Hello,

We are a four-person workshop that builds sound pieces to order. A concert hall has commissioned a robotic percussion band that plays with stones. We need one set this year and no repeats. Every sound must come from a stone that strikes or is struck, and the audience must see it happen.

The score needs these voices:
- a melody in A major from F sharp 4 to C sharp 6 (twelve notes), up to four at once, any note repeated three times a second, seen from the front and both ends;
- a rolling beat at left and right, up to 30 strokes a second;
- a buzz of at least 30 strokes a second, in half-second bursts with a second's rest between;
- a slow voice at each side, one sound at least every 2 s, with a movement at least 0.35 m across.

It stands indoors on the hall's table, 2.8 m by 1.6 m, and may rise 0.7 m above it. One person must be able to carry everything in, 20 kg at most at a time. Anything taller than 0.4 m must take a 25 N push at its top edge without tipping. The audience stays behind a rope; the player stands at the table.

The hall gives us one earthed 230 V socket, for a CEE 7/7 plug, and 900 W. We are not allowed to wire mains ourselves. One button must stop everything, and nothing may restart by itself after a stop or a power cut. The notes come from a laptop with a USB type A port.

Materials, bought parts and outside work should stay under €8,000. We have the usual prototype shop: welding, 3D printers, lathe, CNC mill and router, laser cutter, sheet-metal brake, paint booth and an electronics bench. Nearby firms do casting, stone cutting, anodising, moulding and circuit boards.

Regards,
the workshop

The designer's answer:

**1. Six units instead of one frame**

The band will weigh about 57 kg, and one person carries at most 20 kg. So each voice stands alone and only cables join them: a melody launcher in the middle, a slapper at each side, a buzzer in front, and a tall spinner on a plinth at each side. The instruments cover 2.30 by 0.86 m.

**2. Throwing a pebble at each note**

A solenoid that hits the key directly is simpler, but then steel makes the sound. A stone fixed to the plunger could stay against the key and damp it. A loose pebble strikes and falls away, so each note gets a push solenoid, a cup, a pebble and a clear tube.

- Steel on steel would click at both ends of the plunger's stroke. So 1 mm of rubber lies under its nut and another 1 mm on its face, which leaves 7 of the 8 mm.
- The pebble rises 92 mm from cup to key, the first 7 mm with the plunger. The other 85 mm need more than √(2 × 9.81 × 0.085) = 1.3 m/s.
- Plunger, cup and pebble weigh about 60 g. ½ × 0.06 × 1.3² / 0.007 = 7.2 N on average, plus weight and spring. The solenoid is rated 25 N at 10% duty. Its force over the stroke needs a bench test.
- At 1.3 m/s a throw takes 0.01 s of stroke, 0.13 s up and 0.14 s down. That is 0.28 s against the 0.33 s allowed.

**3. Fitting twelve keys in a ring**

A row would be about as wide, but from its end only the first tube shows. A ring of 160 mm radius shows tubes from every side and brings all coil leads to one opening.

A free aluminium bar sounds at 5190 × thickness / length². At 3 mm thick the keys run from 205.1 mm (370 Hz) to 118.5 mm (1109 Hz). Bars 30 mm wide, set 30° apart, meet 56 mm from the centre; the longest ends at 57 mm. At 5 mm thick that key would be 265 mm long and reach 28 mm from the centre, into its neighbours. Elastic cords hold each key at its nodes, 22.4% of the length from each end.

**4. Taking the recoil without loading the glue**

Each solenoid hangs on an upright acrylic bracket, whose shoulders stand on a 12 mm aluminium plate. The push of 25 N goes down through them. When the plunger's rubber hits the pole, the frame's flat top bears on the plate above. Once the deck stands in place, the cemented tabs only locate.

The budget settles the clear plates: two laser-cut layers of 6 mm, with different holes, make the tube seats. A solid 12 mm plate would need milled pockets.

**5. A roll of 30 strokes a second**

A hammer would have to reverse 60 times a second, and its stroke would be too small to see. Six imitation leather flaps on a hub give 30 strokes a second at 300 rpm. There the flap's outer part feels 31.4² × 0.11 = 108 m/s², eleven times gravity, so it flies nearly level. It reaches 130 mm from the axis; the rock's near side is roughly 100 to 115 mm out.

With 15 g a flap at 3.4 m/s, thirty strokes cost 30 × ½ × 0.015 × 3.4² = 2.6 W, or 0.08 N m. The NEMA 23 servo gives 0.9 N m, so it drives directly. Its own two ball bearings carry the hub.

**6. A buzz that stops short of the pole**

A smaller solenoid rattles a dome nut against a marble disc. The marble must stop the plunger, or the sound is steel on steel. The nut travels 3 mm, and the pole would close at 3.5 mm. Slots in the bracket set this. On its return the nut lands on 1 mm of rubber.

A 6 ms pulse needs 0.015 × 2 × 0.003 / 0.006² = 2.5 N plus spring and weight, against 15 N. At 40 Hz, 19 ms remain for the return. Gravity alone takes 25 ms, so a spring helps. Half a second of buzz in 1.5 s is 8% duty, under the coil's 10%.

**7. A slow stone that travels far**

A gripper could lift and drop a stone, but needs a second drive and a sensor. Here two magnets on one arm drag hematite stones round the outside of an aluminium ring. Where the track leaves the ring, the stone parts from its magnet, drops onto a marble ramp and slides back. Its path is 412 mm across.

- Half a turn at 30 rpm and a 0.5 s wait give a sound every 1.5 s.
- The wall is 4 mm thick, with 2 mm of air at the magnet's middle.
- I estimate a pull of 3 N. With friction of 0.5, two stones ask 2 × 1.5 × 0.206 = 0.6 N m; the stepper gives 1 N m running. Eddy drag in the ring comes on top and needs a test.
- A stone at 0.65 m/s carries ½ × 0.013 × 0.65² = 2.7 mJ, which the magnet must overcome at pick-up. That is why the arm turns slowly.

**8. Keeping the spinners upright**

A spinner on its plinth is 615 mm high and weighs about 16.5 kg. With the track 100 mm behind the plinth's front, the centre of mass lies about 125 mm back: 16.5 × 9.81 × 0.125 / 0.615 = 33 N to tip it forward. At 50 mm it would be about 23 N, too little. The plinth is 360 mm deep, which gives about 61 N rearward.

**9. Mains only in bought boxes**

Two closed 24 V, 15 A supplies stand on the table. One feeds the coils: four at 3.1 A and the buzzer at 1 A make 13.4 A. The other feeds the motors: 2 × 4 + 2 × 3 = 14 A. A no-volt release switch, bought with its leads fitted, cuts both, and only its start button restores them.

One driver board under the launcher holds a Teensy 4.1 and thirteen fused channels. Motors have built-in drives and encoders, so no control cabinet is needed. Power and signal plugs don't fit each other's sockets.

**Making**

- Laser: acrylic plates, panes and brackets; aluminium keys and small discs; flaps, if their imitation leather is free of PVC.
- Mill: launcher base plate, small bases, spinner frames and rings.
- Lathe: hubs, arm rods, acetal cups.
- Saw, then face the ends: tubes, hexagon posts and the pedestal; posts and pedestal are also tapped, and the pedestal's cable window is milled.
- Router: MDF plinth boards, glued in rebates and painted. Both plinths use the same boards.
- Bought: solenoids, rubber washers, motors, magnets, marble cut to size, stones, supplies, stop switch.

**Assembly and service**

1. Fit lower posts, driver board and pedestal to the launcher's base plate.
2. Draw out the launcher's plungers and glue a rubber washer to each face; another goes under each nut. Build the solenoid deck upside down, so each solenoid's flat top squares its bracket while the cement sets. Turn it over, lower it into the pockets and plug in the coil leads, since the top plates will cover them.
3. Add the tube layer of the middle plate, upper posts, tubes, pebbles and top plates, then tie on the keys.
4. Build slappers and buzzer from their bases up.
5. Build each spinner on its rear pane, close the front pane and screw it to its plinth.
6. Connect cables, set the slappers' drives to 0.5 N m at most, home the motors and try each channel at low power.

A key comes off by untying two cords; then its pebble can be changed from above.

**Check**

- Table: met as drawn, about 2.4 by 1.4 m with supplies, stop box and leads; once the spinners move back, the depth must be checked against the 1.6 m. Height: met, 615 mm of the 700 mm allowed.
- Carrying: met by estimate; the heaviest unit is 16.5 kg, under the 20 kg limit.
- Melody: twelve keys, four at once within the supply. Final pitch comes from hand grinding; pitch and repeat rate to be tested.
- Visibility: the melody shows from the front through clear tubes. From the ends the spinners stand in the line of sight and hide part of the tubes: missed there. The spinners must move back on the table until the tubes show past them; sight lines from the rope set how far, and the supplies must make room. The buzzer's 3 mm stroke hardly shows from behind the rope: missed. Will you accept a buzz that hardly shows? If not, a third flap wheel, hooded like the slappers', must strike the marble, and its 4 A asks for a larger motor supply.
- Stone sounds only: by layout no steel strikes steel. The launcher's plungers stop 8 − 7 = 1 mm short of their poles, on rubber, and every nut comes back onto rubber. What thud is left, and the throw from a 7 mm stroke, are to be tested.
- Roll: the drive reaches 40 strokes a second; the sound is to be tested.
- Buzz: 40 strokes a second within the duty; to be tested. It can't hold a long note.
- Slow voices: 1.5 s and 412 mm by layout; magnet pick-up to be tested first.
- Push: met, 33 N by calculation against the 25 N asked.
- Power: met by estimate; 27.4 A × 24 V = 658 W, or about 760 W from the socket, which gives 900 W. A third flap wheel in place of the buzzer's coil makes it (27.4 + 4 − 1) × 24 = 730 W, or about 840 W, which would have to be measured. Mains wiring: met, as the stop switch is bought with its leads fitted. Stop and restart: met by that switch. Laptop: met, USB type A plug.
- Cost: not costed, so the €8,000 limit stays open. Materials, bought parts and outside work must be priced before release. Layered plates, shared plinth boards and built-in drives serve it.

Weak spots: the flaps have no guard, so the player must keep clear: missed. Each slapper needs a clear hood round flaps and rock. It must reach under the launcher's top plate, as the flaps do, and let two cables in but no hand; how it lets the sound out has to be tested. A slapper stands on its screw heads by weight alone and may turn at about 40 × 0.3 × 0.08 = 1 N m, below the motor's 2 N m peak. So its drive is set to give 0.5 N m at most, six times what the roll takes. Coil duty depends on firmware, backed by fuses.

**Bare flaps and hidden tubes**

The model that follows has neither the hoods nor the new spinner places yet. Both hold up its release, as do the costing and your answer on the buzz.

design.py (build123d, millimetres) builds the pieces and their assembly, and ends with product, the parts list, where each made piece names the folder of its shop programs. Its other words: bodies: what moves as one, the first standing still; joins: how the copies of a body hold; joints: a tree, each at 0 in the pose drawn; stops: copies that meet at the end of a range; springs: their two ends; cables: drawn only; order: each copy with the way it comes from, and how far; show: about six seconds of the product at work; limbs: a latch, tab or flap that bends as part of its piece; yearly: how many are made in a year; spec: the ratings, loads, sizes and flows of such a product; drives: what moves each axis; tools: tool points with their payload. Part 1 of 3:

FILE: design.py
"""A launcher, two slappers, a buzzer and two spinners that a computer plays with stones."""
import math
from types import SimpleNamespace

from build123d import *


# ---------------------------------------------------------------- shared sizes
SIDES = (-1, 1)  # left, right
CLEAR = 6  # cast acrylic; the thick plates are two layers
EDGE = 0.5  # broken edges and lead-ins
SLOT_PLAY, PILOT_PLAY = 0.6, 0.4  # tabs in their slots, pilots in their holes: more than the beam and the sheet stray
HOLE = {3: 3.4, 4: 4.5, 5: 5.5, 6: 6.6}  # clearance holes
PITCH = {3: 0.5, 4: 0.7, 5: 0.8, 6: 1.0}
POST_AF, POST_THREAD = 12, 15  # hexagon bar, tapped M5 at both ends
BASE_T, FOOT_H = 15, 5  # the small bases stand on the heads of their M5 screws
BASE_TOP = FOOT_H + BASE_T
TAB_DOWN, TAB_POCKET, TAB_LEAD = 4, 5, 1  # a bracket stands on its shoulders; its tabs enter a chamfered pocket below and are cemented in the plate above

# ---------------------------------------------------------------- launcher
LAUNCHER_TURN = -2
STATIONS, STATION_R, FIRST_STATION = 12, 160, -75
PEDESTAL_D, PEDESTAL_WALL, PEDESTAL_H = 240, 10, 45
PEDESTAL_SCREW_R, PEDESTAL_SCREW_START, PEDESTAL_THREAD = (PEDESTAL_D - PEDESTAL_WALL) / 2, 30, 12
WINDOW_W, WINDOW_SILL = 176, 12  # the driver board passes out at the rear
LOWER_D, LOWER_T = 390, 12
OPENING_D = 104  # the coil leads and their plugs pass here
SINK_D = 11.2  # ISO 10642 M5
POST_R, POST_START, POST_L = 148, 90, 89
MIDDLE_D = 380
BRACKET_W, BRACKET_TAB = 36, 20
TUBE_D, TUBE_WALL, TUBE_PLAY, TUBE_END_PLAY = 40, 3, 0.6, 0.8
TOP_D, ARM_W, ARM_PAST_KEY, ARM_CORNER = 360, 60, 14, 8
LOWER_TOP = PEDESTAL_H + LOWER_T
MIDDLE_Z = LOWER_TOP + POST_L
TOP_Z = MIDDLE_Z + 2 * CLEAR + POST_L
TUBE_L = POST_L + 2 * CLEAR - TUBE_END_PLAY
CUP_D, CUP_BOSS, CUP_NECK, CUP_FLOOR, CUP_RIM, FUNNEL_D, FUNNEL_ANGLE = 27, 12, 6.5, 9, 12.5, 25, 140  # centres the pebble over the rod
JAM_NUT_H, CUP_WAY = 2, CUP_D + 2  # a solenoid comes out downward with its cup on
PEBBLE_L, PEBBLE_D = 18, 15
PEBBLE_FLYING = {9: 25}  # station: height above its cup
KEY_W, KEY_T, KEY_GAP, KEY_CORNER, NODE = 30, 3, 6, 1, 0.224
KEY_Z = TOP_Z + 2 * CLEAR + KEY_GAP
BAR_CONSTANT = 5190  # free aluminium bar: hertz = constant x thickness / length squared, in metres; a key is then ground by hand to its pitch
# The A major scale from F sharp 4 to C sharp 6, in semitones from A4, station by station
NOTES = {"F4 sharp": -3, "A4": 0, "D5": 5, "A5": 12, "F5 sharp": 9, "C5 sharp": 4, "G4 sharp": -1, "B4": 2, "E5": 7, "G5 sharp": 11, "B5": 14, "C6 sharp": 16}
KEY_L = {note: round(math.sqrt(BAR_CONSTANT * KEY_T * 1000 / (440 * 2 ** (step / 12))), 1) for note, step in NOTES.items()}
CORD_D, CORD_BEND, KNOT_D = 3, 2, 8.5
KEY_HOLE, KEY_HOLE_Y, CORD_HOLE, CORD_HOLE_Y, CORD_RISE = 3.2, 6, 4.5, 22, 1.3

# Open-frame push solenoids
SOFT_T = 1  # rubber washers under each plunger's nut and on each launcher plunger's face, so that no steel strikes steel
BIG = SimpleNamespace(length=50, depth=40, width=35, wall=2.5, coil=33, plunger=12, pole=14, gap=8, stroke=8 - SOFT_T, rod=5, thread=4, tip=SOFT_T + JAM_NUT_H + CUP_FLOOR,
                      tail=22, spring=10, spring_d=(13.5, 20), clip=18, tab=15, bead=18, holes=[(y, z) for y in (-11, 11) for z in (-7, -37)])
SMALL = SimpleNamespace(length=28, depth=26, width=20, wall=2, coil=19, plunger=8, pole=8, gap=3.5, stroke=3, rod=4, thread=3, tip=SOFT_T + 3.2,
                        tail=19, spring=9, spring_d=(10, 10), clip=11, tab=8, bead=0, holes=[(-5, -8), (5, -23)])
BOBBIN_WALL, PLUNGER_PLAY, SPRING_WIRE = 1, 0.15, 0.5  # a launcher's return spring is conical: its turns nest, so that the plunger's rubber reaches the pole
BEAD_W, BEAD_DEPTH = 1.5, 0.5  # pressed into each cheek, down from the bend
BRACKET_R = STATION_R - BIG.depth / 2 - CLEAR / 2

# The driver board hangs under the lower plate, from in front of the pedestal's middle to the plate's rear rim
BOARD_W, BOARD_FRONT, BOARD_REAR, BOARD_T, BOARD_CORNER, BOARD_HOLE = 170, -55, LOWER_D / 2, 2, 3, 3.2
STANDOFF_L, STANDOFF_AF, STANDOFF_THREAD = 25, 5.5, 8
STANDOFFS = [(x, y) for x in (-69, 69) for y in (-48, 28)] + [(x, 166) for x in (-69, 0, 69)]
BOARD_TOP = PEDESTAL_H - STANDOFF_L
CHANNEL_PITCH, REAR_ROW, FRONT_ROW = 13, 2, -16
COIL_SOCKETS = ([((k + 0.5) * CHANNEL_PITCH, FRONT_ROW) for k in (0, 1, 2)] + [(k * CHANNEL_PITCH, REAR_ROW) for k in (3, 2, 1, -1, -2, -3)]
                + [((k + 0.5) * CHANNEL_PITCH, FRONT_ROW) for k in (-3, -2, -1)])  # station by station, under the plate's opening
COIL_PLUG, COIL_PIN_PITCH, COIL_PIN_HOLE = (7.9, 8.5, 16.5), 3.96, 1.7  # JST VH
# Every cable that leaves the launcher, but for the USB cable, has a keyed, latching plug that stands clear behind the rim; as (wide, the socket's depth, high)
SUPPLY_SOCKETS, SUPPLY_PLUG = (-75, -56), (13.8, 12.8, 10)  # coil rail, motor rail; Mini-Fit Jr. 2 x 3
MOTOR_SOCKETS, DRIVE_PLUG = (-35, -13, 9, 31), (15.7, 9.9, 7.4)  # left slapper, left spinner, right spinner, right slapper; Micro-Fit 3.0 2 x 4
BUZZER_SOCKET, BUZZER_PLUG = 76, (6.7, 9.9, 7.4)  # Micro-Fit 3.0 2 x 1
EDGE_PLUG_OUT, EDGE_LATCH = 12, (3.4, 14, 2.5)
MINI_FIT_PITCH, MINI_FIT_ROWS, MINI_FIT_PEG, MINI_FIT_HOLE = 4.2, (13.9, 19.4), 6.6, 1.8  # pins and pegs lie so far behind a socket's mouth
MICRO_FIT_ROW, MICRO_FIT_PEG, MICRO_FIT_PEG_PITCH, PEG_HOLE = 8.92, 4.6, 4.7, 3
TEENSY, TEENSY_HEADER, TEENSY_SETBACK = (17.8, 61, 1.6), 8.5, 2
TEENSY_VUSB = (5.08, 26.67)  # the Teensy 4.1's VUSB pin, from its middle
TEENSY_AT = (54, BOARD_REAR - TEENSY_SETBACK - TEENSY[1] / 2)
USB_SOCKET, USB_NOSE, MICRO_PLUG, USB_PLUG = (7.5, 5, 2.6), (6.9, 3.5, 1.8), (10.6, 18, 7), (16, 36, 8)  # USB micro-B at the Teensy, type A at the computer
PLUG_GRIP = 0.04
USB_Z = TEENSY_HEADER + TEENSY[2] + USB_SOCKET[2] / 2

# ---------------------------------------------------------------- motors
# NEMA 23 face; z = 0 is the flange's face, and the drive's housing lies toward -x
FRAME, FRAME_CORNER, FLANGE_T, BOLT_SQUARE, FLANGE_HOLE, PILOT_D, PILOT_H = 57, 4, 5, 47.14, 5, 38.1, 1.6
SCALLOP_D, RIB_GROOVE, RIB_Y, FLUTE_D, SEAM = 12, 2, 12, 1.6, 0.5
SHAFT_D, SHAFT_PLAY, SHAFT_L, SHAFT_FLAT, FLAT_L, SHAFT_CHAMFER = 8, 0.02, 24, 3.5, 20, 0.8
STATOR_D, STATOR_BORE, ROTOR_D, END_WALL, WINDING_ROOM = 50, 27, 26, 9, 4
BEARING_D, BEARING_W, ENCODER_D, CAP_T, CASE_WALL = 22, 7, 24, 6, 2.5  # 608 bearings
FIN_PITCH, FIN_GAP, FIN_H, CAP_SCREW_X, CAP_SCREW_D = 7, 3.5, 3, 23, 4.5
SERVO = SimpleNamespace(length=113, front=66, seam=83, box_out=46, box_w=48, box_l=68, plugs=[(-9, -72), (11, -82)])
STEPPER = SimpleNamespace(length=80, front=52, seam=0, box_out=52, box_w=57, box_l=50, plugs=[(-12, -45), (12, -45)])
# The signal plug is too high for the power socket, and the power plug too wide for the signal socket
SIGNAL_PLUG = SimpleNamespace(wide=13, high=11, collar=4, out=18, boot=14, ribs=3, cable=6)
POWER_PLUG = SimpleNamespace(wide=16, high=7, collar=2, out=11, boot=7, ribs=0, cable=4)
MOTOR_PLUGS = (SIGNAL_PLUG, POWER_PLUG)
PLUG_IN, PLUG_PLAY, PLUG_WALL, LATCH_W, LATCH_L, LATCH_BARB = 6, 0.15, 0.8, 5, 15, 0.5
MOTOR_BOLTS = [(x * BOLT_SQUARE / 2, y * BOLT_SQUARE / 2) for x in SIDES for y in SIDES]

# ---------------------------------------------------------------- slappers
SLAPPER_X, SLAPPER_Y, SLAPPER_TOE = 262, -249, 41  # the motor's axis, and the base's angle to x
ROCK_DISTANCE, SLAPPER_BASE_W, SLAPPER_POST_R = 158, 86, 36
MOTOR_POSTS, ROCK_POSTS = (0, 90, 270), (0, 120, 240)
MOTOR_POST_L, ROCK_POST_L, MOTOR_PLATE_D = 129, 105, 84
SERVO_Z = BASE_TOP + MOTOR_POST_L
HUB_LIFT, HUB_BOSS_D, HUB_BOSS_L, HUB_D, HUB_T, HUB_SPIGOT, HUB_SET_Z = 5, 20, 12, 48, 5, 12, 9.2
HUB_BORE_L = SHAFT_L - HUB_LIFT  # the shaft's end stops on the bore's flat floor
DISC_D, CLAMP_D, CLAMP_T = 60, 52, 1.5
FLAP_Z = SERVO_Z + HUB_LIFT + HUB_BOSS_L + HUB_T + CLEAR
FLAPS, FLAP_SCREW_R, HUB_TURN = 6, 20, {-1: 135, 1: 118}
FLAP_T, FLAP_W, FLAP_TIP, FLAP_ROOT, FLAP_ROOT_W, FLAP_WAIST = 1.5, 48, 108, -7, 10, 26  # lengths count from the root screw
FOLD_SKEW, FOLD_R, FOLD_ANGLE = 34, 14, 84
FOLD_START = DISC_D / 2
FOLD_L = math.radians(FOLD_ANGLE) * (FOLD_R + FLAP_T / 2)
FLAP_LIFT = 65  # how far it flies up
TIP_SCREW_X, TIP_SCREW_PITCH, TIP_W, TIP_L, TIP_T, TIP_EDGE, TIP_CORNER = 76, 10, 22, 36, 1.5, 5, 5
# Rocks: height above the post tops, from and to across, half the depth
LEFT_ROCK = [(-5, -6, 6, 5), (-4, -19, 19, 18), (0, -32, 32, 32), (9, -39, 46, 41), (22, -44, 56, 48), (39, -46, 61, 51), (55, -41, 59, 47), (68, -31, 53, 40), (78, -19, 44, 30), (85, -4, 32, 17), (87, 9, 20, 5)]
RIGHT_ROCK = [(-6, -6, 6, 5), (-4, -20, 21, 19), (0, -32, 36, 32), (9, -40, 53, 40), (22, -46, 64, 45), (38, -48, 70, 47), (53, -46, 67, 44), (66, -39, 60, 38), (75, -24, 52, 29), (80, -5, 40, 17), (82, 14, 26, 5)]

# ---------------------------------------------------------------- buzzer
BUZZER_Y, BUZZER_TURN = -479, 20
BUZZER_D, BUZZER_POST_R, BUZZER_POST_START, BUZZER_POST_L = 130, 56, 60, 52
BUZZER_BRACKET_W, BUZZER_TAB, STRIKER_HOLE = 60, 44, 12
BUZZER_SETTING, SETTING_SLOT_W, WASHER_T = 1.6, 4.4, 0.5  # slots set the stroke, so that the marble stops the plunger before its pole does
BUZZER_BRACKET_X = -SMALL.depth / 2 - CLEAR / 2
BUZZER_PLATE_Z = BASE_TOP + BUZZER_POST_L
MARBLE_T, MARBLE_BORE, MARBLE_BORE_DEPTH, DOME_NUT_H = 25, 11, 7, 6
MARBLE_Z = BUZZER_PLATE_Z + 2 * CLEAR
BUZZER_SOLENOID_Z = MARBLE_Z - SMALL.stroke - DOME_NUT_H - SOFT_T

# ---------------------------------------------------------------- spinners; x points away from the launcher, y up
PLINTH_X, PLINTH_Y, SPINNER_TOE = 405, -28, 16  # the plinth's inner front corner, and its angle to x
PLINTH_L, PLINTH_H = 672, 151
PLINTH_D, MDF, REBATE = 360, 12, 8  # a spinner bears 33 N forward and 61 N rearward at its top, over a fifth of its weight, and a tilt of 22 degrees
SPINNER_U, SPINNER_SETBACK = 425, 100  # from the plinth's inner end to the axis, and from its front to the track's middle
SPINNER_Y = SPINNER_SETBACK - PLINTH_D / 2
SPINNER_SIZE, SPINNER_T, TRACK_R, RING_R, RING_WALL, TRACK_SLOPE = 464, 35, 224, 198, 4, 30
PANE_T, PANE_REACH, SCREW_PITCH, SPINNER_THREAD = 5, 412, 150, 13
PANE_HOLE, RING_HOLE = 6, 5.3  # M5, with room for the acrylic to grow against the aluminium; the close holes centre the ring on the motor
HALF = SPINNER_SIZE / 2
SCREW_ROWS = [(k - 1.5) * SCREW_PITCH for k in range(4)]
FRAME_SCREWS = [(x, y) for x in SCREW_ROWS for y in (SCREW_ROWS[0], SCREW_ROWS[3])] + [(SCREW_ROWS[3], y) for y in SCREW_ROWS[1:3]]
RING_SCREWS = [(x, side * y) for x, y in ((-223, 91), (-143, 140)) for side in SIDES]
BAR_X, BAR_T, UPPER_BAR, LOWER_BAR = HALF - SCREW_ROWS[3] - PANE_REACH, 12, (-20, HALF), (-HALF, -55)  # clear bars shut the inner edge above and below the ramp
PANE_SCREWS = FRAME_SCREWS + RING_SCREWS + [(BAR_X, y) for y in SCREW_ROWS]
FOOT_SCREW_X, FOOT_THREAD = 195, 14  # M6 from inside the plinth
RAMP_H, RAMP_W, RAMP_JOINT, RAMP_BLOCKS = 25, 34, 0.3, {-1: (28, 96, 28, 28), 1: (52, 72, 28, 28)}
ARM_HUB_D, ARM_HUB_T, ARM_HUB_GAP, ARM_SET_Z = 55, 28, 3, 7
ARM_BORE_L = SHAFT_L - PANE_T - ARM_HUB_GAP  # the shaft's end stops on the bore's flat floor, with the magnets midway between the panes
ROD_D, ROD_SEAT_R, ROD_SEAT_D, ROD_STUD, ROD_SOCKET, ROD_RELIEF = 10, 26.5, 12, 12, 14, (4.5, 2)
MAGNET_D, MAGNET_T, MAGNET_STUD, MAGNET_GAP, ROD_THREAD = 32, 8, 8, 2, 10
MAGNET_R = RING_R - RING_WALL - MAGNET_GAP
ROD_L = MAGNET_R - MAGNET_T - ROD_SEAT_R
STONE_L, STONE_D = 20, 16
STONE_R = RING_R + STONE_D / 2
SPIN_RPM, SPIN_WAIT = 30, 0.5  # for each note the arm makes half a turn and then waits upright, while its lower magnet catches the stone that slides back
STONE_SWING = 50  # half of how far a stone flies out beyond its magnet
# In the plinths
DROP_D, DROP_Y = 32, SPINNER_Y + SPINNER_T / 2 + PANE_T - STEPPER.plugs[0][1]
NOTCH_U, NOTCH_W, NOTCH_H = 45, 40, 16
COUPLER_U, COUPLER_Y, COUPLER_D, COUPLER_L = 250, (0, 22), (15, 20), 70  # between a stepper's leads and their extensions: M12 A-coded for signals, M12 T-coded for power

# ---------------------------------------------------------------- mains; all of it is shut in bought units
SUPPLY, SUPPLY_FOOT, SUPPLY_BOOT = (220, 95, 46), (14, 3), (12, 20)  # desktop supplies; a foot and the lead's boot as (diameter, length)
SUPPLY_U, SUPPLY_BEHIND = 300, (100, 250)  # they stand in free air on the table behind the left plinth
IEC_NOSE, IEC_GRIP, MAINS_D = (18, 23, 15.5), (40, 28, 20), 7  # IEC 60320 C13
SPLITTER_U, SPLITTER = 620, (50, 30, 14)
STOP_X, STOP_Y, STOP_BOX, STOP_WALL = -830, -700, (120, 75, 60), 3  # the stop box lies at the table's front edge, and its lead lets the player take it along
BUTTON_PITCH, BUTTON_HOLE, STOP_GLAND, STOP_GLAND_Z = 50, 22, (19, 22), 20
MAINS_PLUG = (37, 40, 19)  # CEE 7/7: diameter, body, pins

ON_FLOOR = (Align.CENTER, Align.CENTER, Align.MIN)
HANGING = (Align.CENTER, Align.CENTER, Align.MAX)


def sin(degrees):
    return math.sin(math.radians(degrees))


def cos(degrees):
    return math.cos(math.radians(degrees))


def polar(r, degrees):
    return r * cos(degrees), r * sin(degrees)


def around(r, start, count):
    return [polar(r, start + k * 360 / count) for k in range(count)]


def half_section(*points):
    """The half section of a round piece, as (radius, z)."""
    with BuildSketch(Plane.XZ) as section:
        Polygon(*points, align=None)
    return section.sketch


def drill_depth(d, thread):
    return thread + 3 * PITCH[d]


def tapped(d, thread):
    """A blind tapped hole from z = 0 down, with its tap drill and point."""
    core, deep = (d - PITCH[d]) / 2, drill_depth(d, thread)
    with BuildPart() as hole:
        revolve(half_section((0, 0), (d / 2, 0), (d / 2, -thread), (core, -thread), (core, -deep), (0, -deep - core * cos(59) / sin(59))), Axis.Z)
    return hole.part


def station_angle(k):
    return FIRST_STATION + k * 360 / STATIONS


def node_offsets(note):
    return [side * KEY_L[note] * (0.5 - NODE) for side in SIDES]


# ================================================================ standard parts
def make_cap_screw(d, length):
    """ISO 4762."""
    head, key = {3: (5.5, 2.5), 4: (7, 3), 5: (8.5, 4), 6: (10, 5)}[d]
    with BuildPart() as screw:
        Cylinder(head / 2, d, align=ON_FLOOR)
        chamfer(screw.edges().sort_by(Axis.Z)[-1], d / 10)
        Cylinder(d / 2, length, align=HANGING)
        with BuildSketch(Plane.XY.offset(d)):
            RegularPolygon(key / 2, 6, major_radius=False)
        extrude(amount=-d / 2, mode=Mode.SUBTRACT)
    return screw.part


def make_button_screw(d, length):
    """ISO 7380."""
    head, high, key = {3: (5.7, 1.65, 2), 5: (9.5, 2.75, 3)}[d]
    with BuildPart() as screw:
        with BuildSketch(Plane.XZ):
            with BuildLine():
                Polyline((0.22 * head, high), (0, high), (0, -length), (d / 2, -length), (d / 2, 0), (head / 2, 0), (head / 2, 0.15 * high))
                RadiusArc((head / 2, 0.15 * high), (0.22 * head, high), -0.6 * head)
            make_face()
        revolve(axis=Axis.Z)
        with BuildSketch(Plane.XY.offset(high)):
            RegularPolygon(key / 2, 6, major_radius=False)
        extrude(amount=-0.6 * high, mode=Mode.SUBTRACT)
    return screw.part


def make_sunk_screw(d, length, head, key):
    """ISO 10642."""
    with BuildPart() as screw:
        revolve(half_section((0, 0), (head / 2, 0), (d / 2, (d - head) / 2), (d / 2, -length), (0, -length)), Axis.Z)
        with BuildSketch():
            RegularPolygon(key / 2, 6, major_radius=False)
        extrude(amount=-0.4 * d, mode=Mode.SUBTRACT)
    return screw.part


def make_set_screw(d, length):
    """ISO 4026."""
    with BuildPart() as screw:
        Cylinder(d / 2, length, align=HANGING)
        chamfer(screw.edges().sort_by(Axis.Z)[0], 0.12 * d)
        with BuildSketch():
            RegularPolygon(d / 4, 6, major_radius=False)
        extrude(amount=-d / 2, mode=Mode.SUBTRACT)
    return screw.part


def make_stud(d, length):
    with BuildPart() as stud:
        Cylinder(d / 2, length, align=HANGING)
    return stud.part


def make_lock_nut(d):
    """ISO 10511."""
    flats, hexagon, high = {3: (5.5, 2.4, 4), 4: (7, 3.2, 5)}[d]
    with BuildPart() as nut:
        with BuildSketch():
            RegularPolygon(flats / 2, 6, major_radius=False)
        extrude(amount=hexagon)
        Cylinder(0.47 * flats, high, align=ON_FLOOR)
        Hole(d / 2)
    return nut.part


def make_thin_nut(d, flats, high):
    with BuildPart() as nut:
        with BuildSketch():
            RegularPolygon(flats / 2, 6, major_radius=False)
            Circle(d / 2, mode=Mode.SUBTRACT)
        extrude(amount=high)
    return nut.part


def make_dome_nut():
    """DIN 1587 M3."""
    with BuildPart() as nut:
        with BuildSketch():
            RegularPolygon(5.5 / 2, 6, major_radius=False)
        extrude(amount=2.4)
        Cylinder(2.6, DOME_NUT_H, align=ON_FLOOR)
        fillet(nut.edges().sort_by(Axis.Z)[-1], 2.4)
        Cylinder(1.5, 3.6, align=ON_FLOOR, mode=Mode.SUBTRACT)
    return nut.part


def make_ring(outside, bore, thick):
    """A washer or a bearing."""
    with BuildPart() as ring:
        Cylinder(outside / 2, thick, align=ON_FLOOR)
        Hole(bore / 2)
    return ring.part


def make_post(length):
    with BuildPart() as post:
        with BuildSketch():
            RegularPolygon(POST_AF / 2, 6, major_radius=False)
        extrude(amount=length)
        with Locations(Pos(0, 0, length), Rot(180, 0, 0)):
            add(tapped(5, POST_THREAD), mode=Mode.SUBTRACT)
    return post.part


def make_stone(length, d):
    """A pebble or a tumbled hematite, lying along x."""
    with BuildPart() as stone:
        with BuildSketch():
            Ellipse(length / 2, d / 2)
            split(bisect_by=Plane.XZ)
        revolve(axis=Axis.X)
    return stone.part


# ================================================================ solenoids
def make_solenoid_frame(s):
    with BuildPart() as frame:
        Box(s.depth, s.width, s.length, align=HANGING)
        fillet(frame.edges().filter_by(Axis.Y).group_by(Axis.Z)[-1], s.wall)
        with Locations((0, 0, -s.wall)):
            Box(s.depth - 2 * s.wall, s.width, s.length, align=HANGING, mode=Mode.SUBTRACT)
        with Locations((0, 0, -s.length)):
            Box(s.depth, s.tab, s.wall, align=ON_FLOOR, mode=Mode.SUBTRACT)
        Hole(s.rod / 2 + PLUNGER_PLAY)
        with BuildSketch(Plane.YZ):
            with Locations(*s.holes):
                Circle(3 / 2)
        extrude(amount=s.depth, both=True, mode=Mode.SUBTRACT)
        if s.bead:
            with Locations(*[(side * s.depth / 2, 0, -s.wall) for side in SIDES]):
                Box(2 * BEAD_DEPTH, BEAD_W, s.bead, align=HANGING, mode=Mode.SUBTRACT)
    return frame.part


def make_solenoid_end_plate(s):
    with BuildPart() as plate:
        with BuildSketch(Plane.XY.offset(-s.length)):
            Rectangle(s.depth - 2 * s.wall, s.width)
            Rectangle(s.depth, s.tab)
            Circle(s.plunger / 2 + PLUNGER_PLAY, mode=Mode.SUBTRACT)
        extrude(amount=s.wall)
    return plate.part


def make_solenoid_pole(s):
    with BuildPart() as pole:
        with BuildSketch(Plane.XY.offset(-s.wall)):
            Circle(s.plunger / 2 + PLUNGER_PLAY)
            Circle(s.rod / 2 + PLUNGER_PLAY, mode=Mode.SUBTRACT)
        extrude(amount=-s.pole)
    return pole.part


def make_solenoid_bobbin(s):
    bore, top, bottom, w = s.plunger / 2 + PLUNGER_PLAY, -s.wall, s.wall - s.length, BOBBIN_WALL
    with BuildPart() as bobbin:
        revolve(half_section((bore, top), (s.coil / 2, top), (s.coil / 2, top - w), (bore + w, top - w),
                             (bore + w, bottom + w), (s.coil / 2, bottom + w), (s.coil / 2, bottom), (bore, bottom)), Axis.Z)
    return bobbin.part


def make_solenoid_coil(s):
    with BuildPart() as coil:
        with BuildSketch(Plane.XY.offset(-s.wall - BOBBIN_WALL)):
            Circle(s.coil / 2)
            Circle(s.plunger / 2 + PLUNGER_PLAY + BOBBIN_WALL, mode=Mode.SUBTRACT)
        extrude(amount=-(s.length - 2 * s.wall - 2 * BOBBIN_WALL))
    return coil.part


def make_solenoid_plunger(s):
    """Plunger with push rod, spring clip and slotted tail, at rest."""
    face, clip, end, r = -s.wall - s.pole - s.gap, -s.length - s.spring, -s.length - s.tail, s.plunger / 2
    with BuildPart() as plunger:
        revolve(half_section((0, s.tip), (s.thread / 2, s.tip), (s.thread / 2, 0), (s.rod / 2, 0), (s.rod / 2, face), (r, face), (r, clip), (s.clip / 2, clip),
                             (s.clip / 2, clip - 1), (r, clip - 1), (r, end + EDGE), (r - EDGE, end), (0, end)), Axis.Z)
        with Locations((0, 0, end)):
            Box(r / 2, 2 * r, 1.5 * r, align=ON_FLOOR, mode=Mode.SUBTRACT)
        with BuildSketch(Plane.YZ):
            with Locations((0, end + 0.75 * r)):
                Circle(r / 4)
        extrude(amount=r, both=True, mode=Mode.SUBTRACT)
    return plunger.part


def make_solenoid_spring(s):
    """The room of the return spring, from the plunger's clip up to the end plate."""
    low, high = (d / 2 for d in s.spring_d)
    with BuildPart() as spring:
        revolve(half_section((low - SPRING_WIRE, 0), (low, 0), (high, s.spring), (high - SPRING_WIRE, s.spring)), Axis.Z)
    return spring.part


# ================================================================ motors with built-in drives
def motor_outline():
    """The ribbed body, hollowed and fluted at the corners for the flange's nuts."""
    with BuildSketch() as outline:
        Rectangle(FRAME, FRAME)
        with Locations(*[(x + math.copysign(SCALLOP_D / 2, x), y + math.copysign(SCALLOP_D / 2, y)) for x, y in MOTOR_BOLTS]):
            RectangleRounded(2 * SCALLOP_D, 2 * SCALLOP_D, SCALLOP_D / 2, mode=Mode.SUBTRACT)
        with Locations(*[p for a in SIDES for b in SIDES for p in ((a * RIB_Y, b * FRAME / 2), (FRAME / 2, a * RIB_Y))]):
            Circle(RIB_GROOVE / 2, mode=Mode.SUBTRACT)
        with PolarLocations(math.hypot(*MOTOR_BOLTS[0]), 4, 45):
            with PolarLocations(SCALLOP_D / 2, 3, 140, 120):
                Circle(FLUTE_D / 2, mode=Mode.SUBTRACT)
    return outline.sketch


def drive_outline(m):
    """The body with the drive's housing at its side."""
    box = m.box_out - FRAME / 2
    with BuildSketch() as outline:
        add(motor_outline())
        with Locations((-FRAME / 2 - box / 2, 0)):
            RectangleRounded(box, m.box_w, CASE_WALL)
    return outline.sketch


def make_motor_housing(m):
    with BuildPart() as housing:
        extrude(motor_outline(), amount=-m.front)
        with BuildSketch():
            RectangleRounded(FRAME, FRAME, FRAME_CORNER)
            with Locations(*MOTOR_BOLTS):
                Circle(FLANGE_HOLE / 2, mode=Mode.SUBTRACT)
        extrude(amount=-FLANGE_T)
        Cylinder(PILOT_D / 2, PILOT_H, align=ON_FLOOR)
        with Locations((0, 0, -END_WALL)):
            Cylinder(STATOR_D / 2, m.front, align=HANGING, mode=Mode.SUBTRACT)
            Cylinder(BEARING_D / 2, BEARING_W, align=ON_FLOOR, mode=Mode.SUBTRACT)
        Hole(SHAFT_D / 2 + 1)
    return housing.part


def make_motor_rear(m):
    """Rear bearing shield, with the drive's housing and its two sockets at the side."""
    low, box = CAP_T - m.length, m.box_out - FRAME / 2
    with BuildPart() as rear:
        extrude(Pos(0, 0, low) * motor_outline(), amount=-m.front - low)
        with BuildSketch(Plane.XY.offset(low)):
            with Locations((-FRAME / 2 - box / 2, 0)):
                RectangleRounded(box, m.box_w, CASE_WALL)
        extrude(amount=m.box_l - CAP_T)
        if m.seam:
            with BuildSketch(Plane.XY.offset(-m.seam)):
                add(drive_outline(m))
                offset(amount=-SEAM, kind=Kind.INTERSECTION, mode=Mode.SUBTRACT)
            extrude(amount=-SEAM, mode=Mode.SUBTRACT)
        with Locations((0, 0, -m.front - END_WALL)):
            Cylinder(STATOR_D / 2, m.length, align=HANGING, mode=Mode.SUBTRACT)
        with Locations((0, 0, -m.front)):
            CounterBoreHole(SHAFT_D / 2 + 1, BEARING_D / 2, BEARING_W)
        with Locations((-FRAME / 2 - box / 2, 0, low)):
            Box(box - 2 * CASE_WALL, m.box_w - 2 * CASE_WALL, m.box_l - CAP_T - CASE_WALL, align=ON_FLOOR, mode=Mode.SUBTRACT)
        for (y, z), plug in zip(m.plugs, MOTOR_PLUGS):
            with Locations((-m.box_out, y, z)):
                Box(2 * PLUG_IN, plug.wide + 2 * PLUG_PLAY, plug.high + 2 * PLUG_PLAY, mode=Mode.SUBTRACT)
    return rear.part


def make_motor_cap(m):
    """Finned, with four screw heads sunk into the fins."""
    with BuildPart() as cap:
        extrude(Pos(0, 0, -m.length) * drive_outline(m), amount=CAP_T)
        with BuildSketch(Plane.XY.offset(-m.length)):
            with GridLocations(0, FIN_PITCH, 1, 5):
                Rectangle(2 * m.box_out, FIN_GAP)
            with GridLocations(2 * CAP_SCREW_X, 3 * FIN_PITCH, 2, 2):
                Circle(CAP_SCREW_D / 2 + EDGE)
        extrude(amount=FIN_H, mode=Mode.SUBTRACT)
        with BuildSketch(Plane.XY.offset(FIN_H - m.length)):
            with GridLocations(2 * CAP_SCREW_X, 3 * FIN_PITCH, 2, 2):
                Circle(CAP_SCREW_D / 2)
                RegularPolygon(1, 6, major_radius=False, mode=Mode.SUBTRACT)
        extrude(amount=EDGE - FIN_H)
    return cap.part


def make_motor_stator(m):
    with BuildPart() as stator:
        with BuildSketch(Plane.XY.offset(-END_WALL - WINDING_ROOM)):
            Circle(STATOR_D / 2)
            Circle(STATOR_BORE / 2, mode=Mode.SUBTRACT)
            with PolarLocations((STATOR_D + STATOR_BORE) / 4 - 1, 12):
                Circle(3, mode=Mode.SUBTRACT)
        extrude(amount=END_WALL + 2 * WINDING_ROOM - m.front)
    return stator.part


def make_motor_rotor(m):
    """Shaft with its flat, the magnet rotor between two bearing shoulders, and the encoder's disc."""
    r, shoulder, top, low, disc = (SHAFT_D - SHAFT_PLAY) / 2, SHAFT_D / 2 + 2, -END_WALL - WINDING_ROOM, WINDING_ROOM - m.front, -m.front - END_WALL - 2
    with BuildPart() as rotor:
        revolve(half_section((0, SHAFT_L), (r - SHAFT_CHAMFER, SHAFT_L), (r, SHAFT_L - SHAFT_CHAMFER), (r, -END_WALL), (shoulder, -END_WALL), (shoulder, top), (ROTOR_D / 2, top), (ROTOR_D / 2, low),
                             (shoulder, low), (shoulder, -m.front), (r, -m.front), (r, disc), (ENCODER_D / 2, disc), (ENCODER_D / 2, disc - 1), (0, disc - 1)), Axis.Z)
        with Locations((SHAFT_FLAT + SHAFT_D / 2, 0, SHAFT_L)):
            Box(SHAFT_D, SHAFT_D, FLAT_L, align=HANGING, mode=Mode.SUBTRACT)
    return rotor.part


def make_motor_encoder(m):
    with BuildPart() as board:
        with BuildSketch(Plane.XY.offset(-m.front - END_WALL - 6)):
            Circle(STATOR_D / 2)
        extrude(amount=-1.6)
        with BuildSketch(Plane.XY.offset(-m.front - END_WALL - 6)):
            with Locations((ENCODER_D / 2 - 2, 0)):
                Rectangle(6, 8)
        extrude(amount=2)
    return board.part


def make_motor_drive(m):
    inside = m.box_l - CAP_T - CASE_WALL
    with BuildPart() as board:
        with Locations((-FRAME / 2 - CASE_WALL - 0.8, 0, CAP_T - m.length + inside / 2)):
            Box(1.6, m.box_w - 2 * CASE_WALL, inside)
            with Locations((-2, 0, 0)):
                with Locations(*[(0, y * 12, z * 10) for y in (-1, 0, 1) for z in SIDES]):
                    Box(2.4, 6.5, 9)
    return board.part


def make_motor_plug(p):
    """Keyed plug with its thumb latch and strain relief; it points along -x from the housing's face."""
    with BuildPart() as plug:
        with BuildSketch(Plane.YZ.offset(PLUG_IN)):
            Rectangle(p.wide, p.high)
        extrude(amount=-PLUG_IN - p.out)
        Box(p.collar, p.wide + p.collar, p.high, align=(Align.MAX, Align.CENTER, Align.CENTER))
        with BuildSketch(Plane.YZ.offset(PLUG_IN)):
            Rectangle(p.wide - 2 * PLUG_WALL, p.high - 2 * PLUG_WALL)
            with Locations(*[(side * (LATCH_W + PLUG_WALL) / 2, p.high / 2) for side in SIDES]):
                Rectangle(PLUG_WALL, p.high)
        extrude(amount=-LATCH_L, mode=Mode.SUBTRACT)
        with BuildSketch(Plane.XZ):
            Polygon((CASE_WALL + PLUG_PLAY, p.high / 2), (PLUG_IN, p.high / 2), (CASE_WALL + PLUG_PLAY, p.high / 2 + PLUG_PLAY + LATCH_BARB), align=None)
        extrude(amount=LATCH_W / 2, both=True)
        with BuildSketch(Plane.YZ.offset(-p.out)):
            Rectangle(p.wide, p.high)
        with BuildSketch(Plane.YZ.offset(-p.out - p.boot)):
            Rectangle(p.cable + 1, p.cable + 1)
        loft()
        for k in range(p.ribs):
            with BuildSketch(Plane.YZ.offset(-p.out - k * p.boot / p.ribs)):
                Rectangle(p.wide, p.high)
                Circle(p.cable / 2 + EDGE, mode=Mode.SUBTRACT)
            extrude(amount=-1.2, mode=Mode.SUBTRACT)
    return plug.part


# ================================================================ launcher
def make_pedestal():
    with BuildPart() as pedestal:
        Cylinder(PEDESTAL_D / 2, PEDESTAL_H, align=ON_FLOOR)
        Hole(PEDESTAL_D / 2 - PEDESTAL_WALL)
        chamfer(pedestal.edges().filter_by(GeomType.CIRCLE).group_by(SortBy.RADIUS)[-1], EDGE)
        with Locations((0, PEDESTAL_D / 2, WINDOW_SILL)):
            Box(WINDOW_W, PEDESTAL_D, PEDESTAL_H, align=ON_FLOOR, mode=Mode.SUBTRACT)
        with Locations(*[(x, y, PEDESTAL_H) for x, y in around(PEDESTAL_SCREW_R, PEDESTAL_SCREW_START, 3)]):
            add(tapped(5, PEDESTAL_THREAD), mode=Mode.SUBTRACT)
    return pedestal.part


def make_tab_pocket(tab):
    """For a bracket's foot, from z = 0 down, with its lead-in."""
    with BuildPart() as pocket:
        with BuildSketch():
            SlotCenterToCenter(tab, CLEAR + SLOT_PLAY + 2 * TAB_LEAD, rotation=90)
        extrude(amount=-TAB_LEAD, taper=45)
        with BuildSketch():
            SlotCenterToCenter(tab, CLEAR + SLOT_PLAY, rotation=90)
        extrude(amount=-TAB_POCKET)
    return pocket.part


def make_lower_plate():
    pocket = make_tab_pocket(BRACKET_TAB)
    with BuildPart() as plate:
        with BuildSketch():
            Circle(LOWER_D / 2)
            Circle(OPENING_D / 2, mode=Mode.SUBTRACT)
        extrude(amount=LOWER_T)
        with Locations((0, 0, LOWER_T)):
            with PolarLocations(BRACKET_R, STATIONS, FIRST_STATION):
                add(pocket, mode=Mode.SUBTRACT)
            with PolarLocations(POST_R, 3, POST_START):
                Hole(HOLE[5] / 2)
            with PolarLocations(PEDESTAL_SCREW_R, 3, PEDESTAL_SCREW_START):
                CounterSinkHole(HOLE[5] / 2, SINK_D / 2, counter_sink_angle=90)
            with Locations(*STANDOFFS):
                Hole(3 / 2)
    return plate.part


def make_bracket(width, height, tab, solenoid, solenoid_top, setting=0):
    """Upright plate for a solenoid, as high as the posts: y = 0 is the top of the plate below, which takes the weight and the recoil."""
    with BuildPart() as bracket:
        with BuildSketch() as outline:
            with Locations((0, -TAB_DOWN)):
                Rectangle(tab, TAB_DOWN + height + CLEAR - EDGE, align=(Align.CENTER, Align.MIN))
            chamfer(outline.vertices(), TAB_LEAD)
            Rectangle(width, height, align=(Align.CENTER, Align.MIN))
            with Locations(*[(y, solenoid_top + z) for y, z in solenoid.holes]):
                if setting:
                    SlotCenterToCenter(setting, SETTING_SLOT_W, rotation=90, mode=Mode.SUBTRACT)
                else:
                    Circle(HOLE[3] / 2, mode=Mode.SUBTRACT)
        extrude(amount=CLEAR)
    return bracket.part


def make_solenoid_bracket():
    return make_bracket(BRACKET_W, POST_L, BRACKET_TAB, BIG, POST_L)


def make_middle_plate():
    """The lower layer: it takes the brackets' tabs, and the tubes stand on it."""
    with BuildPart() as plate:
        with BuildSketch():
            Circle(MIDDLE_D / 2)
            Circle(OPENING_D / 2, mode=Mode.SUBTRACT)
            with PolarLocations(STATION_R, STATIONS, FIRST_STATION):
                Circle(CUP_WAY / 2, mode=Mode.SUBTRACT)
            with PolarLocations(BRACKET_R, STATIONS, FIRST_STATION):
                Rectangle(CLEAR + SLOT_PLAY, BRACKET_TAB + SLOT_PLAY, mode=Mode.SUBTRACT)
            with PolarLocations(POST_R, 3, POST_START):
                Circle(HOLE[5] / 2, mode=Mode.SUBTRACT)
        extrude(amount=CLEAR)
    return plate.part


def make_middle_tube_plate():
    with BuildPart() as plate:
        with BuildSketch():
            Circle(MIDDLE_D / 2)
            Circle(OPENING_D / 2, mode=Mode.SUBTRACT)
            with PolarLocations(STATION_R, STATIONS, FIRST_STATION):
                Circle((TUBE_D + TUBE_PLAY) / 2, mode=Mode.SUBTRACT)
            with PolarLocations(POST_R, 3, POST_START):
                Circle(HOLE[5] / 2, mode=Mode.SUBTRACT)
        extrude(amount=CLEAR)
    return plate.part


def make_top_layer(station_hole):
    """A disc with an arm under each key."""
    with BuildPart() as plate:
        with BuildSketch():
            Circle(TOP_D / 2)
            for k, note in enumerate(NOTES):
                with PolarLocations(STATION_R, 1, station_angle(k)):
                    RectangleRounded(KEY_L[note] + 2 * ARM_PAST_KEY, ARM_W, ARM_CORNER)
            for k, note in enumerate(NOTES):
                with PolarLocations(STATION_R, 1, station_angle(k)):
                    Circle(station_hole / 2, mode=Mode.SUBTRACT)
                    with Locations(*[(x, side * CORD_HOLE_Y) for x in node_offsets(note) for side in SIDES]):
                        Circle(CORD_HOLE / 2, mode=Mode.SUBTRACT)
            with PolarLocations(POST_R, 3, POST_START):
                Circle(HOLE[5] / 2, mode=Mode.SUBTRACT)
        extrude(amount=CLEAR)
    return plate.part


def make_top_tube_plate():
    return make_top_layer(TUBE_D + TUBE_PLAY)


def make_top_plate():
    return make_top_layer(TUBE_D - 2 * TUBE_WALL)


def make_tube():
    with BuildPart() as tube:
        Cylinder(TUBE_D / 2, TUBE_L, align=ON_FLOOR)
        chamfer(tube.edges().filter_by(GeomType.CIRCLE), EDGE)
        Hole(TUBE_D / 2 - TUBE_WALL)
    return tube.part


def make_striker_cup():
    """Screws onto the push rod and jams on the nut that is the plunger's lower stop."""
    funnel = (FUNNEL_D - BIG.thread) / 2 * cos(FUNNEL_ANGLE / 2) / sin(FUNNEL_ANGLE / 2)
    with BuildPart() as cup:
        revolve(half_section((BIG.thread / 2, 0), (CUP_BOSS / 2 - EDGE, 0), (CUP_BOSS / 2, EDGE), (CUP_BOSS / 2, CUP_NECK), (CUP_D / 2, CUP_NECK), (CUP_D / 2, CUP_RIM),
                             (FUNNEL_D / 2, CUP_RIM), (BIG.thread / 2, CUP_RIM - funnel)), Axis.Z)
    return cup.part


def make_key(note):
    """A tuned bar, with a pair of cord holes at each node."""
    with BuildPart() as key:
        with BuildSketch():
            RectangleRounded(KEY_L[note], KEY_W, KEY_CORNER)
            with Locations(*[(x, side * KEY_HOLE_Y) for x in node_offsets(note) for side in SIDES]):
                Circle(KEY_HOLE / 2, mode=Mode.SUBTRACT)
        extrude(amount=KEY_T)
    return key.part


def make_key_cord():
    """Up through the top plate, over the key and down again; z = 0 is the plate's top."""
    knot, arch = -2 * CLEAR - math.sqrt(KNOT_D ** 2 - CORD_HOLE ** 2) / 2, KEY_GAP + KEY_T - 1
    with BuildPart() as cord:
        with BuildLine(Plane.YZ):
            for side in SIDES:
                FilletPolyline((side * CORD_HOLE_Y, knot), (side * CORD_HOLE_Y, CORD_RISE), (side * KEY_HOLE_Y, KEY_GAP - CORD_RISE), (side * KEY_HOLE_Y, arch), radius=CORD_BEND)
            ThreePointArc((-KEY_HOLE_Y, arch), (0, arch + KEY_HOLE_Y), (KEY_HOLE_Y, arch))
        with BuildSketch(Plane.XY.offset(knot)):
            with Locations((0, -CORD_HOLE_Y)):
                Circle(CORD_D / 2)
        sweep()
        with Locations(*[(0, side * CORD_HOLE_Y, knot) for side in SIDES]):
            Sphere(KNOT_D / 2)
    return cord.part


# ================================================================ driver board and its plugs
def make_driver_board():
    with BuildPart() as board:
        with BuildSketch():
            with Locations((0, BOARD_FRONT)):
                RectangleRounded(BOARD_W, BOARD_REAR - BOARD_FRONT, BOARD_CORNER, align=(Align.CENTER, Align.MIN))
            with Locations(*STANDOFFS):
                Circle(BOARD_HOLE / 2, mode=Mode.SUBTRACT)
            with Locations(*COIL_SOCKETS):
                with GridLocations(COIL_PIN_PITCH, 0, 2, 1):
                    Circle(COIL_PIN_HOLE / 2, mode=Mode.SUBTRACT)
            with Locations(*[(x, BOARD_REAR - row) for x in SUPPLY_SOCKETS for row in MINI_FIT_ROWS]):
                with GridLocations(MINI_FIT_PITCH, 0, 3, 1):
                    Circle(MINI_FIT_HOLE / 2, mode=Mode.SUBTRACT)
            with Locations(*[(x + side * MINI_FIT_PITCH, BOARD_REAR - MINI_FIT_PEG) for x in SUPPLY_SOCKETS for side in SIDES],
                           *[(x + side * MICRO_FIT_PEG_PITCH / 2, BOARD_REAR - MICRO_FIT_PEG) for x in MOTOR_SOCKETS for side in SIDES], (BUZZER_SOCKET, BOARD_REAR - MICRO_FIT_PEG)):
                Circle(PEG_HOLE / 2, mode=Mode.SUBTRACT)
        extrude(amount=BOARD_T)
    return board.part


def make_standoff():
    with BuildPart() as standoff:
        with BuildSketch():
            RegularPolygon(STANDOFF_AF / 2, 6, major_radius=False)
        extrude(amount=STANDOFF_L)
        Cylinder(3 / 2, STANDOFF_L + STANDOFF_THREAD, align=ON_FLOOR)
        Cylinder(3 / 2, STANDOFF_THREAD, align=ON_FLOOR, mode=Mode.SUBTRACT)
    return standoff.part


def make_board_plug(size):
    with BuildPart() as plug:
        Box(*size, align=ON_FLOOR)
        chamfer(plug.edges().group_by(Axis.Z)[-1], EDGE)
    return plug.part


def make_edge_plug(size):
    """Lies on the board's rear edge at y = 0, with its thumb latch on top."""
    wide, deep, high = size
    with BuildPart() as plug:
        Box(*size, align=(Align.CENTER, Align.MAX, Align.MIN))
        with Locations((0, 0, EDGE)):
            Box(wide - 2, EDGE_PLUG_OUT, high - EDGE, align=(Align.CENTER, Align.MIN, Align.MIN))
        with Locations((0, -deep / 2, high)):
            Box(*EDGE_LATCH, align=(Align.CENTER, Align.MIN, Align.MIN))
    return plug.part


def make_teensy():
    wide, long, thick = TEENSY
    with BuildPart() as teensy:
        with GridLocations(wide - 2.54, 0, 2, 1):
            Box(2.54, long, TEENSY_HEADER, align=ON_FLOOR)
        with Locations(TEENSY_VUSB):
            Box(2.54, 2.54, TEENSY_HEADER, align=ON_FLOOR)
        with Locations((0, 0, TEENSY_HEADER)):
            Box(wide, long, thick, align=ON_FLOOR)
        with Locations((0, 0, TEENSY_HEADER + thick)):
            Box(12, 12, 1.4, align=ON_FLOOR)
        with Locations((0, long / 2, USB_Z)):
            Box(*USB_SOCKET, align=(Align.CENTER, Align.MAX, Align.CENTER))
            Box(*USB_NOSE[:2], USB_NOSE[2] - PLUG_GRIP, align=(Align.CENTER, Align.MAX, Align.CENTER), mode=Mode.SUBTRACT)
    return teensy.part


def make_micro_plug():
    """y = 0 is the socket's mouth."""
    with BuildPart() as plug:
        Box(*MICRO_PLUG, align=(Align.CENTER, Align.MIN, Align.CENTER))
        fillet(plug.edges().filter_by(Axis.Y), 2)
        Box(*USB_NOSE, align=(Align.CENTER, Align.MAX, Align.CENTER))
    return plug.part


def make_usb_plug():
    with BuildPart() as plug:
        Box(*USB_PLUG, align=ON_FLOOR)
        fillet(plug.edges().filter_by(Axis.Y), 2)
        with Locations((0, USB_PLUG[1] / 2 + 6, USB_PLUG[2] / 2)):
            Box(12, 12, 4.5)  # USB type A
    return plug.part


# ================================================================ slappers; x points from the motor to the rock
MOTOR_POST_AT = [polar(SLAPPER_POST_R, a) for a in MOTOR_POSTS]
ROCK_POST_AT = [(ROCK_DISTANCE + x, y) for x, y in (polar(SLAPPER_POST_R, a) for a in ROCK_POSTS)]
STRAP = Pos(FLAP_SCREW_R, 0) * Rot(0, 0, FOLD_SKEW)  # along a flap's middle line, from the frame of its fold
TAIL = Pos(FOLD_START, 0, -FOLD_R) * Rot(0, FOLD_ANGLE, 0) * Pos(-FOLD_START - FOLD_L, 0, FOLD_R)  # the flat beyond the fold


def make_slapper_base():
    with BuildPart() as base:
        with BuildSketch():
            with Locations((ROCK_DISTANCE / 2, 0)):
                SlotCenterToCenter(ROCK_DISTANCE, SLAPPER_BASE_W)
        extrude(amount=BASE_T)
        chamfer(base.edges().group_by(Axis.Z)[0] + base.edges().group_by(Axis.Z)[-1], EDGE)
        with Locations(*MOTOR_POST_AT, *ROCK_POST_AT):
            Hole(HOLE[5] / 2)
    return base.part


def make_motor_plate():
    with BuildPart() as plate:
        with BuildSketch():
            Circle(MOTOR_PLATE_D / 2)
            Circle((PILOT_D + PILOT_PLAY) / 2, mode=Mode.SUBTRACT)  # NEMA 23 pilot
            with Locations(*MOTOR_BOLTS):
                Circle(HOLE[4] / 2, mode=Mode.SUBTRACT)
            with Locations(*MOTOR_POST_AT):
                Circle(HOLE[5] / 2, mode=Mode.SUBTRACT)
        extrude(amount=CLEAR)
    return plate.part


def make_slapper_hub():
    flange, top, bore = HUB_BOSS_L + HUB_T, HUB_BOSS_L + HUB_T + CLEAR - EDGE, SHAFT_D / 2
    with BuildPart() as hub:
        revolve(half_section((bore + EDGE, 0), (HUB_BOSS_D / 2 - EDGE, 0), (HUB_BOSS_D / 2, EDGE), (HUB_BOSS_D / 2, HUB_BOSS_L), (HUB_D / 2, HUB_BOSS_L), (HUB_D / 2, flange),
                             (HUB_SPIGOT / 2, flange), (HUB_SPIGOT / 2, top - EDGE), (HUB_SPIGOT / 2 - EDGE, top), (0, top), (0, HUB_BORE_L), (bore, HUB_BORE_L), (bore, EDGE)), Axis.Z)
        with PolarLocations(FLAP_SCREW_R, FLAPS):
            Hole(3 / 2)
        with BuildSketch(Plane.YZ):
            with Locations((0, HUB_SET_Z)):
                Circle(4 / 2)
        extrude(amount=HUB_BOSS_D, mode=Mode.SUBTRACT)
    return hub.part


def make_flap_disc():
    with BuildPart() as disc:
        with BuildSketch():
            Circle(DISC_D / 2)
            Circle((HUB_SPIGOT + PILOT_PLAY) / 2, mode=Mode.SUBTRACT)
        extrude(amount=CLEAR)
        with PolarLocations(FLAP_SCREW_R, FLAPS):
            Hole(HOLE[3] / 2)
    return disc.part


def make_clamp_disc():
    with BuildPart() as disc:
        with BuildSketch():
            Circle(CLAMP_D / 2)
            with PolarLocations(FLAP_SCREW_R, FLAPS):
                Circle(HOLE[3] / 2, mode=Mode.SUBTRACT)
        extrude(amount=CLAMP_T)
    return disc.part

def flap_flat():
    """The flap laid flat, x square to its fold: root, fold and tail as outlines, then its holes."""
    def at(x, y):
        return FLAP_SCREW_R + x * cos(FOLD_SKEW) - y * sin(FOLD_SKEW), x * sin(FOLD_SKEW) + y * cos(FOLD_SKEW)

    def crossing(u, y):
        return at((u - FLAP_SCREW_R + y * sin(FOLD_SKEW)) / cos(FOLD_SKEW), y)

    start = [crossing(FOLD_START, side * FLAP_WAIST / 2) for side in SIDES]
    end = [crossing(FOLD_START + FOLD_L, side * FLAP_W / 2) for side in SIDES]
    return SimpleNamespace(root=[at(FLAP_ROOT, -FLAP_ROOT_W / 2), *start, at(FLAP_ROOT, FLAP_ROOT_W / 2)], start=start, end=end,
                           tail=[end[0], at(FLAP_TIP, -FLAP_W / 2), at(FLAP_TIP, FLAP_W / 2), end[1]],
                           root_hole=at(0, 0), tip_holes=[at(TIP_SCREW_X, side * TIP_SCREW_PITCH / 2) for side in SIDES])


def make_flap():
    flat, sections = flap_flat(), 7
    with BuildPart() as flap:
        for k in range(sections):
            part = k / (sections - 1)
            near, far = (a[1] + part * (b[1] - a[1]) for a, b in zip(flat.start, flat.end))
            with BuildSketch(Plane(Pos(FOLD_START, 0, -FOLD_R) * Rot(0, part * FOLD_ANGLE, 0) * Plane.YZ.location)):
                with Locations((near, FOLD_R)):
                    Rectangle(far - near, FLAP_T, align=Align.MIN)
        loft()
        with BuildSketch():
            Polygon(*flat.root, align=None)
            with Locations(flat.root_hole):
                Circle(HOLE[3] / 2, mode=Mode.SUBTRACT)
        extrude(amount=FLAP_T)
        with BuildSketch(Plane(TAIL)):
            Polygon(*flat.tail, align=None)
            with Locations(*flat.tip_holes):
                Circle(HOLE[3] / 2, mode=Mode.SUBTRACT)
        extrude(amount=FLAP_T)
    return flap.part


def make_tip_plate():
    with BuildPart() as plate:
        with BuildSketch() as outline:
            with Locations((-TIP_EDGE, 0)):
                Rectangle(TIP_L, TIP_W, align=(Align.MIN, Align.CENTER))
            fillet(outline.vertices().group_by(Axis.X)[0], TIP_CORNER)
            fillet(outline.vertices().group_by(Axis.X)[-1], 1)
            with GridLocations(0, TIP_SCREW_PITCH, 1, 2):
                Circle(HOLE[3] / 2, mode=Mode.SUBTRACT)
        extrude(amount=TIP_T)
    return plate.part


def make_rock(rows, turn):
    """A river stone on the inner edges of three posts; z = 0 is their tops."""
    with BuildPart() as rock:
        for z, x0, x1, half_depth in rows:
            with BuildSketch(Plane.XY.offset(z)):
                with Locations(((x0 + x1) / 2, 0)):
                    Ellipse((x1 - x0) / 2, min(half_depth, (x1 - x0) / 2 - EDGE))
        loft()
        with BuildSketch():
            with PolarLocations(SLAPPER_POST_R, 3, turn):
                RegularPolygon(POST_AF / 2, 6, major_radius=False, rotation=30)
        extrude(amount=-POST_AF, mode=Mode.SUBTRACT)
    return rock.part


# ================================================================ buzzer
def make_buzzer_base():
    pocket = make_tab_pocket(BUZZER_TAB)
    with BuildPart() as base:
        Cylinder(BUZZER_D / 2, BASE_T, align=ON_FLOOR)
        chamfer(base.edges().filter_by(GeomType.CIRCLE), EDGE)
        with Locations((BUZZER_BRACKET_X, 0, BASE_T)):
            add(pocket, mode=Mode.SUBTRACT)
        with PolarLocations(BUZZER_POST_R, 3, BUZZER_POST_START):
            Hole(HOLE[5] / 2)
    return base.part


def make_buzzer_bracket():
    return make_bracket(BUZZER_BRACKET_W, BUZZER_POST_L, BUZZER_TAB, SMALL, BUZZER_SOLENOID_Z - BASE_TOP, BUZZER_SETTING)


def make_buzzer_plate():
    """The lower layer: it takes the bracket's tab and the solenoid's top."""
    with BuildPart() as plate:
        with BuildSketch():
            Circle(BUZZER_D / 2)
            Rectangle(SMALL.depth + 1, SMALL.width + 1, mode=Mode.SUBTRACT)
            with Locations((BUZZER_BRACKET_X, 0)):
                Rectangle(CLEAR + SLOT_PLAY, BUZZER_TAB + SLOT_PLAY, mode=Mode.SUBTRACT)
            with PolarLocations(BUZZER_POST_R, 3, BUZZER_POST_START):
                Circle(HOLE[5] / 2, mode=Mode.SUBTRACT)
        extrude(amount=CLEAR)
    return plate.part


def make_marble_seat():
    with BuildPart() as plate:
        with BuildSketch():
            Circle(BUZZER_D / 2)
            Circle(STRIKER_HOLE / 2, mode=Mode.SUBTRACT)
            with PolarLocations(BUZZER_POST_R, 3, BUZZER_POST_START):
                Circle(HOLE[5] / 2, mode=Mode.SUBTRACT)
        extrude(amount=CLEAR)
    return plate.part


def make_marble_disc():
    with BuildPart() as disc:
        Cylinder(BUZZER_D / 2, MARBLE_T, align=ON_FLOOR)
        chamfer(disc.edges().filter_by(GeomType.CIRCLE), EDGE)
        with Locations((0, 0, MARBLE_T)):
            with PolarLocations(BUZZER_POST_R, 3, BUZZER_POST_START):
                CounterBoreHole(HOLE[6] / 2, MARBLE_BORE / 2, MARBLE_BORE_DEPTH)
    return disc.part


# ================================================================ spinners
def track_tangent(r):
    """Where the upper track leaves a circle of the ring."""
    return polar(r, 90 + TRACK_SLOPE)


def track_mouth(r):
    """Where that track's wall meets the frame's inner edge."""
    return -HALF, (r - HALF * sin(TRACK_SLOPE)) / cos(TRACK_SLOPE)


def below(point):
    return point[0], -point[1]


def make_spinner_frame():
    with BuildPart() as frame:
        with BuildSketch():
            with BuildLine():
                Polyline(track_tangent(TRACK_R), track_mouth(TRACK_R), (-HALF, HALF), (HALF, HALF), (HALF, -HALF), (-HALF, -HALF), below(track_mouth(TRACK_R)), below(track_tangent(TRACK_R)))
                ThreePointArc(below(track_tangent(TRACK_R)), (TRACK_R, 0), track_tangent(TRACK_R))
            make_face()
        extrude(amount=SPINNER_T / 2, both=True)
        with Locations(*[Pos(x, y, side * SPINNER_T / 2) * Rot(90 - 90 * side, 0, 0) for x, y in FRAME_SCREWS for side in SIDES]):
            add(tapped(5, SPINNER_THREAD), mode=Mode.SUBTRACT)
        with Locations(*[Pos(side * FOOT_SCREW_X, -HALF) * Rot(90, 0, 0) for side in SIDES]):
            add(tapped(6, FOOT_THREAD), mode=Mode.SUBTRACT)
    return frame.part


def make_spinner_ring():
    """The stones ride on its outside; the wedge leads them away from the magnets."""
    with BuildPart() as ring:
        with BuildSketch():
            with BuildLine():
                Polyline(track_tangent(RING_R), track_mouth(RING_R), below(track_mouth(RING_R)), below(track_tangent(RING_R)))
                ThreePointArc(below(track_tangent(RING_R)), (RING_R, 0), track_tangent(RING_R))
            make_face()
            Circle(RING_R - RING_WALL, mode=Mode.SUBTRACT)
        extrude(amount=SPINNER_T / 2, both=True)
        with Locations(*[Pos(x, y, side * SPINNER_T / 2) * Rot(90 - 90 * side, 0, 0) for x, y in RING_SCREWS for side in SIDES]):
            add(tapped(5, SPINNER_THREAD), mode=Mode.SUBTRACT)
    return ring.part


def make_pane(motor):
    with BuildPart() as pane:
        with BuildSketch():
            with Locations((-PANE_REACH, -HALF)):
                Rectangle(PANE_REACH + HALF, SPINNER_SIZE, align=Align.MIN)
            for at in PANE_SCREWS:
                with Locations(at):
                    Circle((RING_HOLE if motor and at in RING_SCREWS else PANE_HOLE) / 2, mode=Mode.SUBTRACT)
            if motor:
                Circle((PILOT_D + PILOT_PLAY) / 2, mode=Mode.SUBTRACT)  # NEMA 23 pilot
                with Locations(*MOTOR_BOLTS):
                    Circle(HOLE[4] / 2, mode=Mode.SUBTRACT)
        extrude(amount=PANE_T)
    return pane.part


def make_front_pane():
    return make_pane(motor=False)


def make_rear_pane():
    return make_pane(motor=True)


def bar_screws(start, end):
    return [(y, side * SPINNER_T / 2, BAR_T / 2) for y in SCREW_ROWS if start < y < end for side in SIDES]


def make_edge_bar(start, end):
    """Holds the panes apart, and keeps in a stone that bounces up the ramp."""
    with BuildPart() as bar:
        with BuildSketch():
            with Locations(((start + end) / 2, 0)):
                Rectangle(end - start, SPINNER_T)
        extrude(amount=BAR_T)
        with Locations(*[Pos(at) * Rot(-math.copysign(90, at[1]), 0, 0) for at in bar_screws(start, end)]):
            add(tapped(5, SPINNER_THREAD), mode=Mode.SUBTRACT)
    return bar.part


def make_upper_edge_bar():
    return make_edge_bar(*UPPER_BAR)


def make_lower_edge_bar():
    return make_edge_bar(*LOWER_BAR)
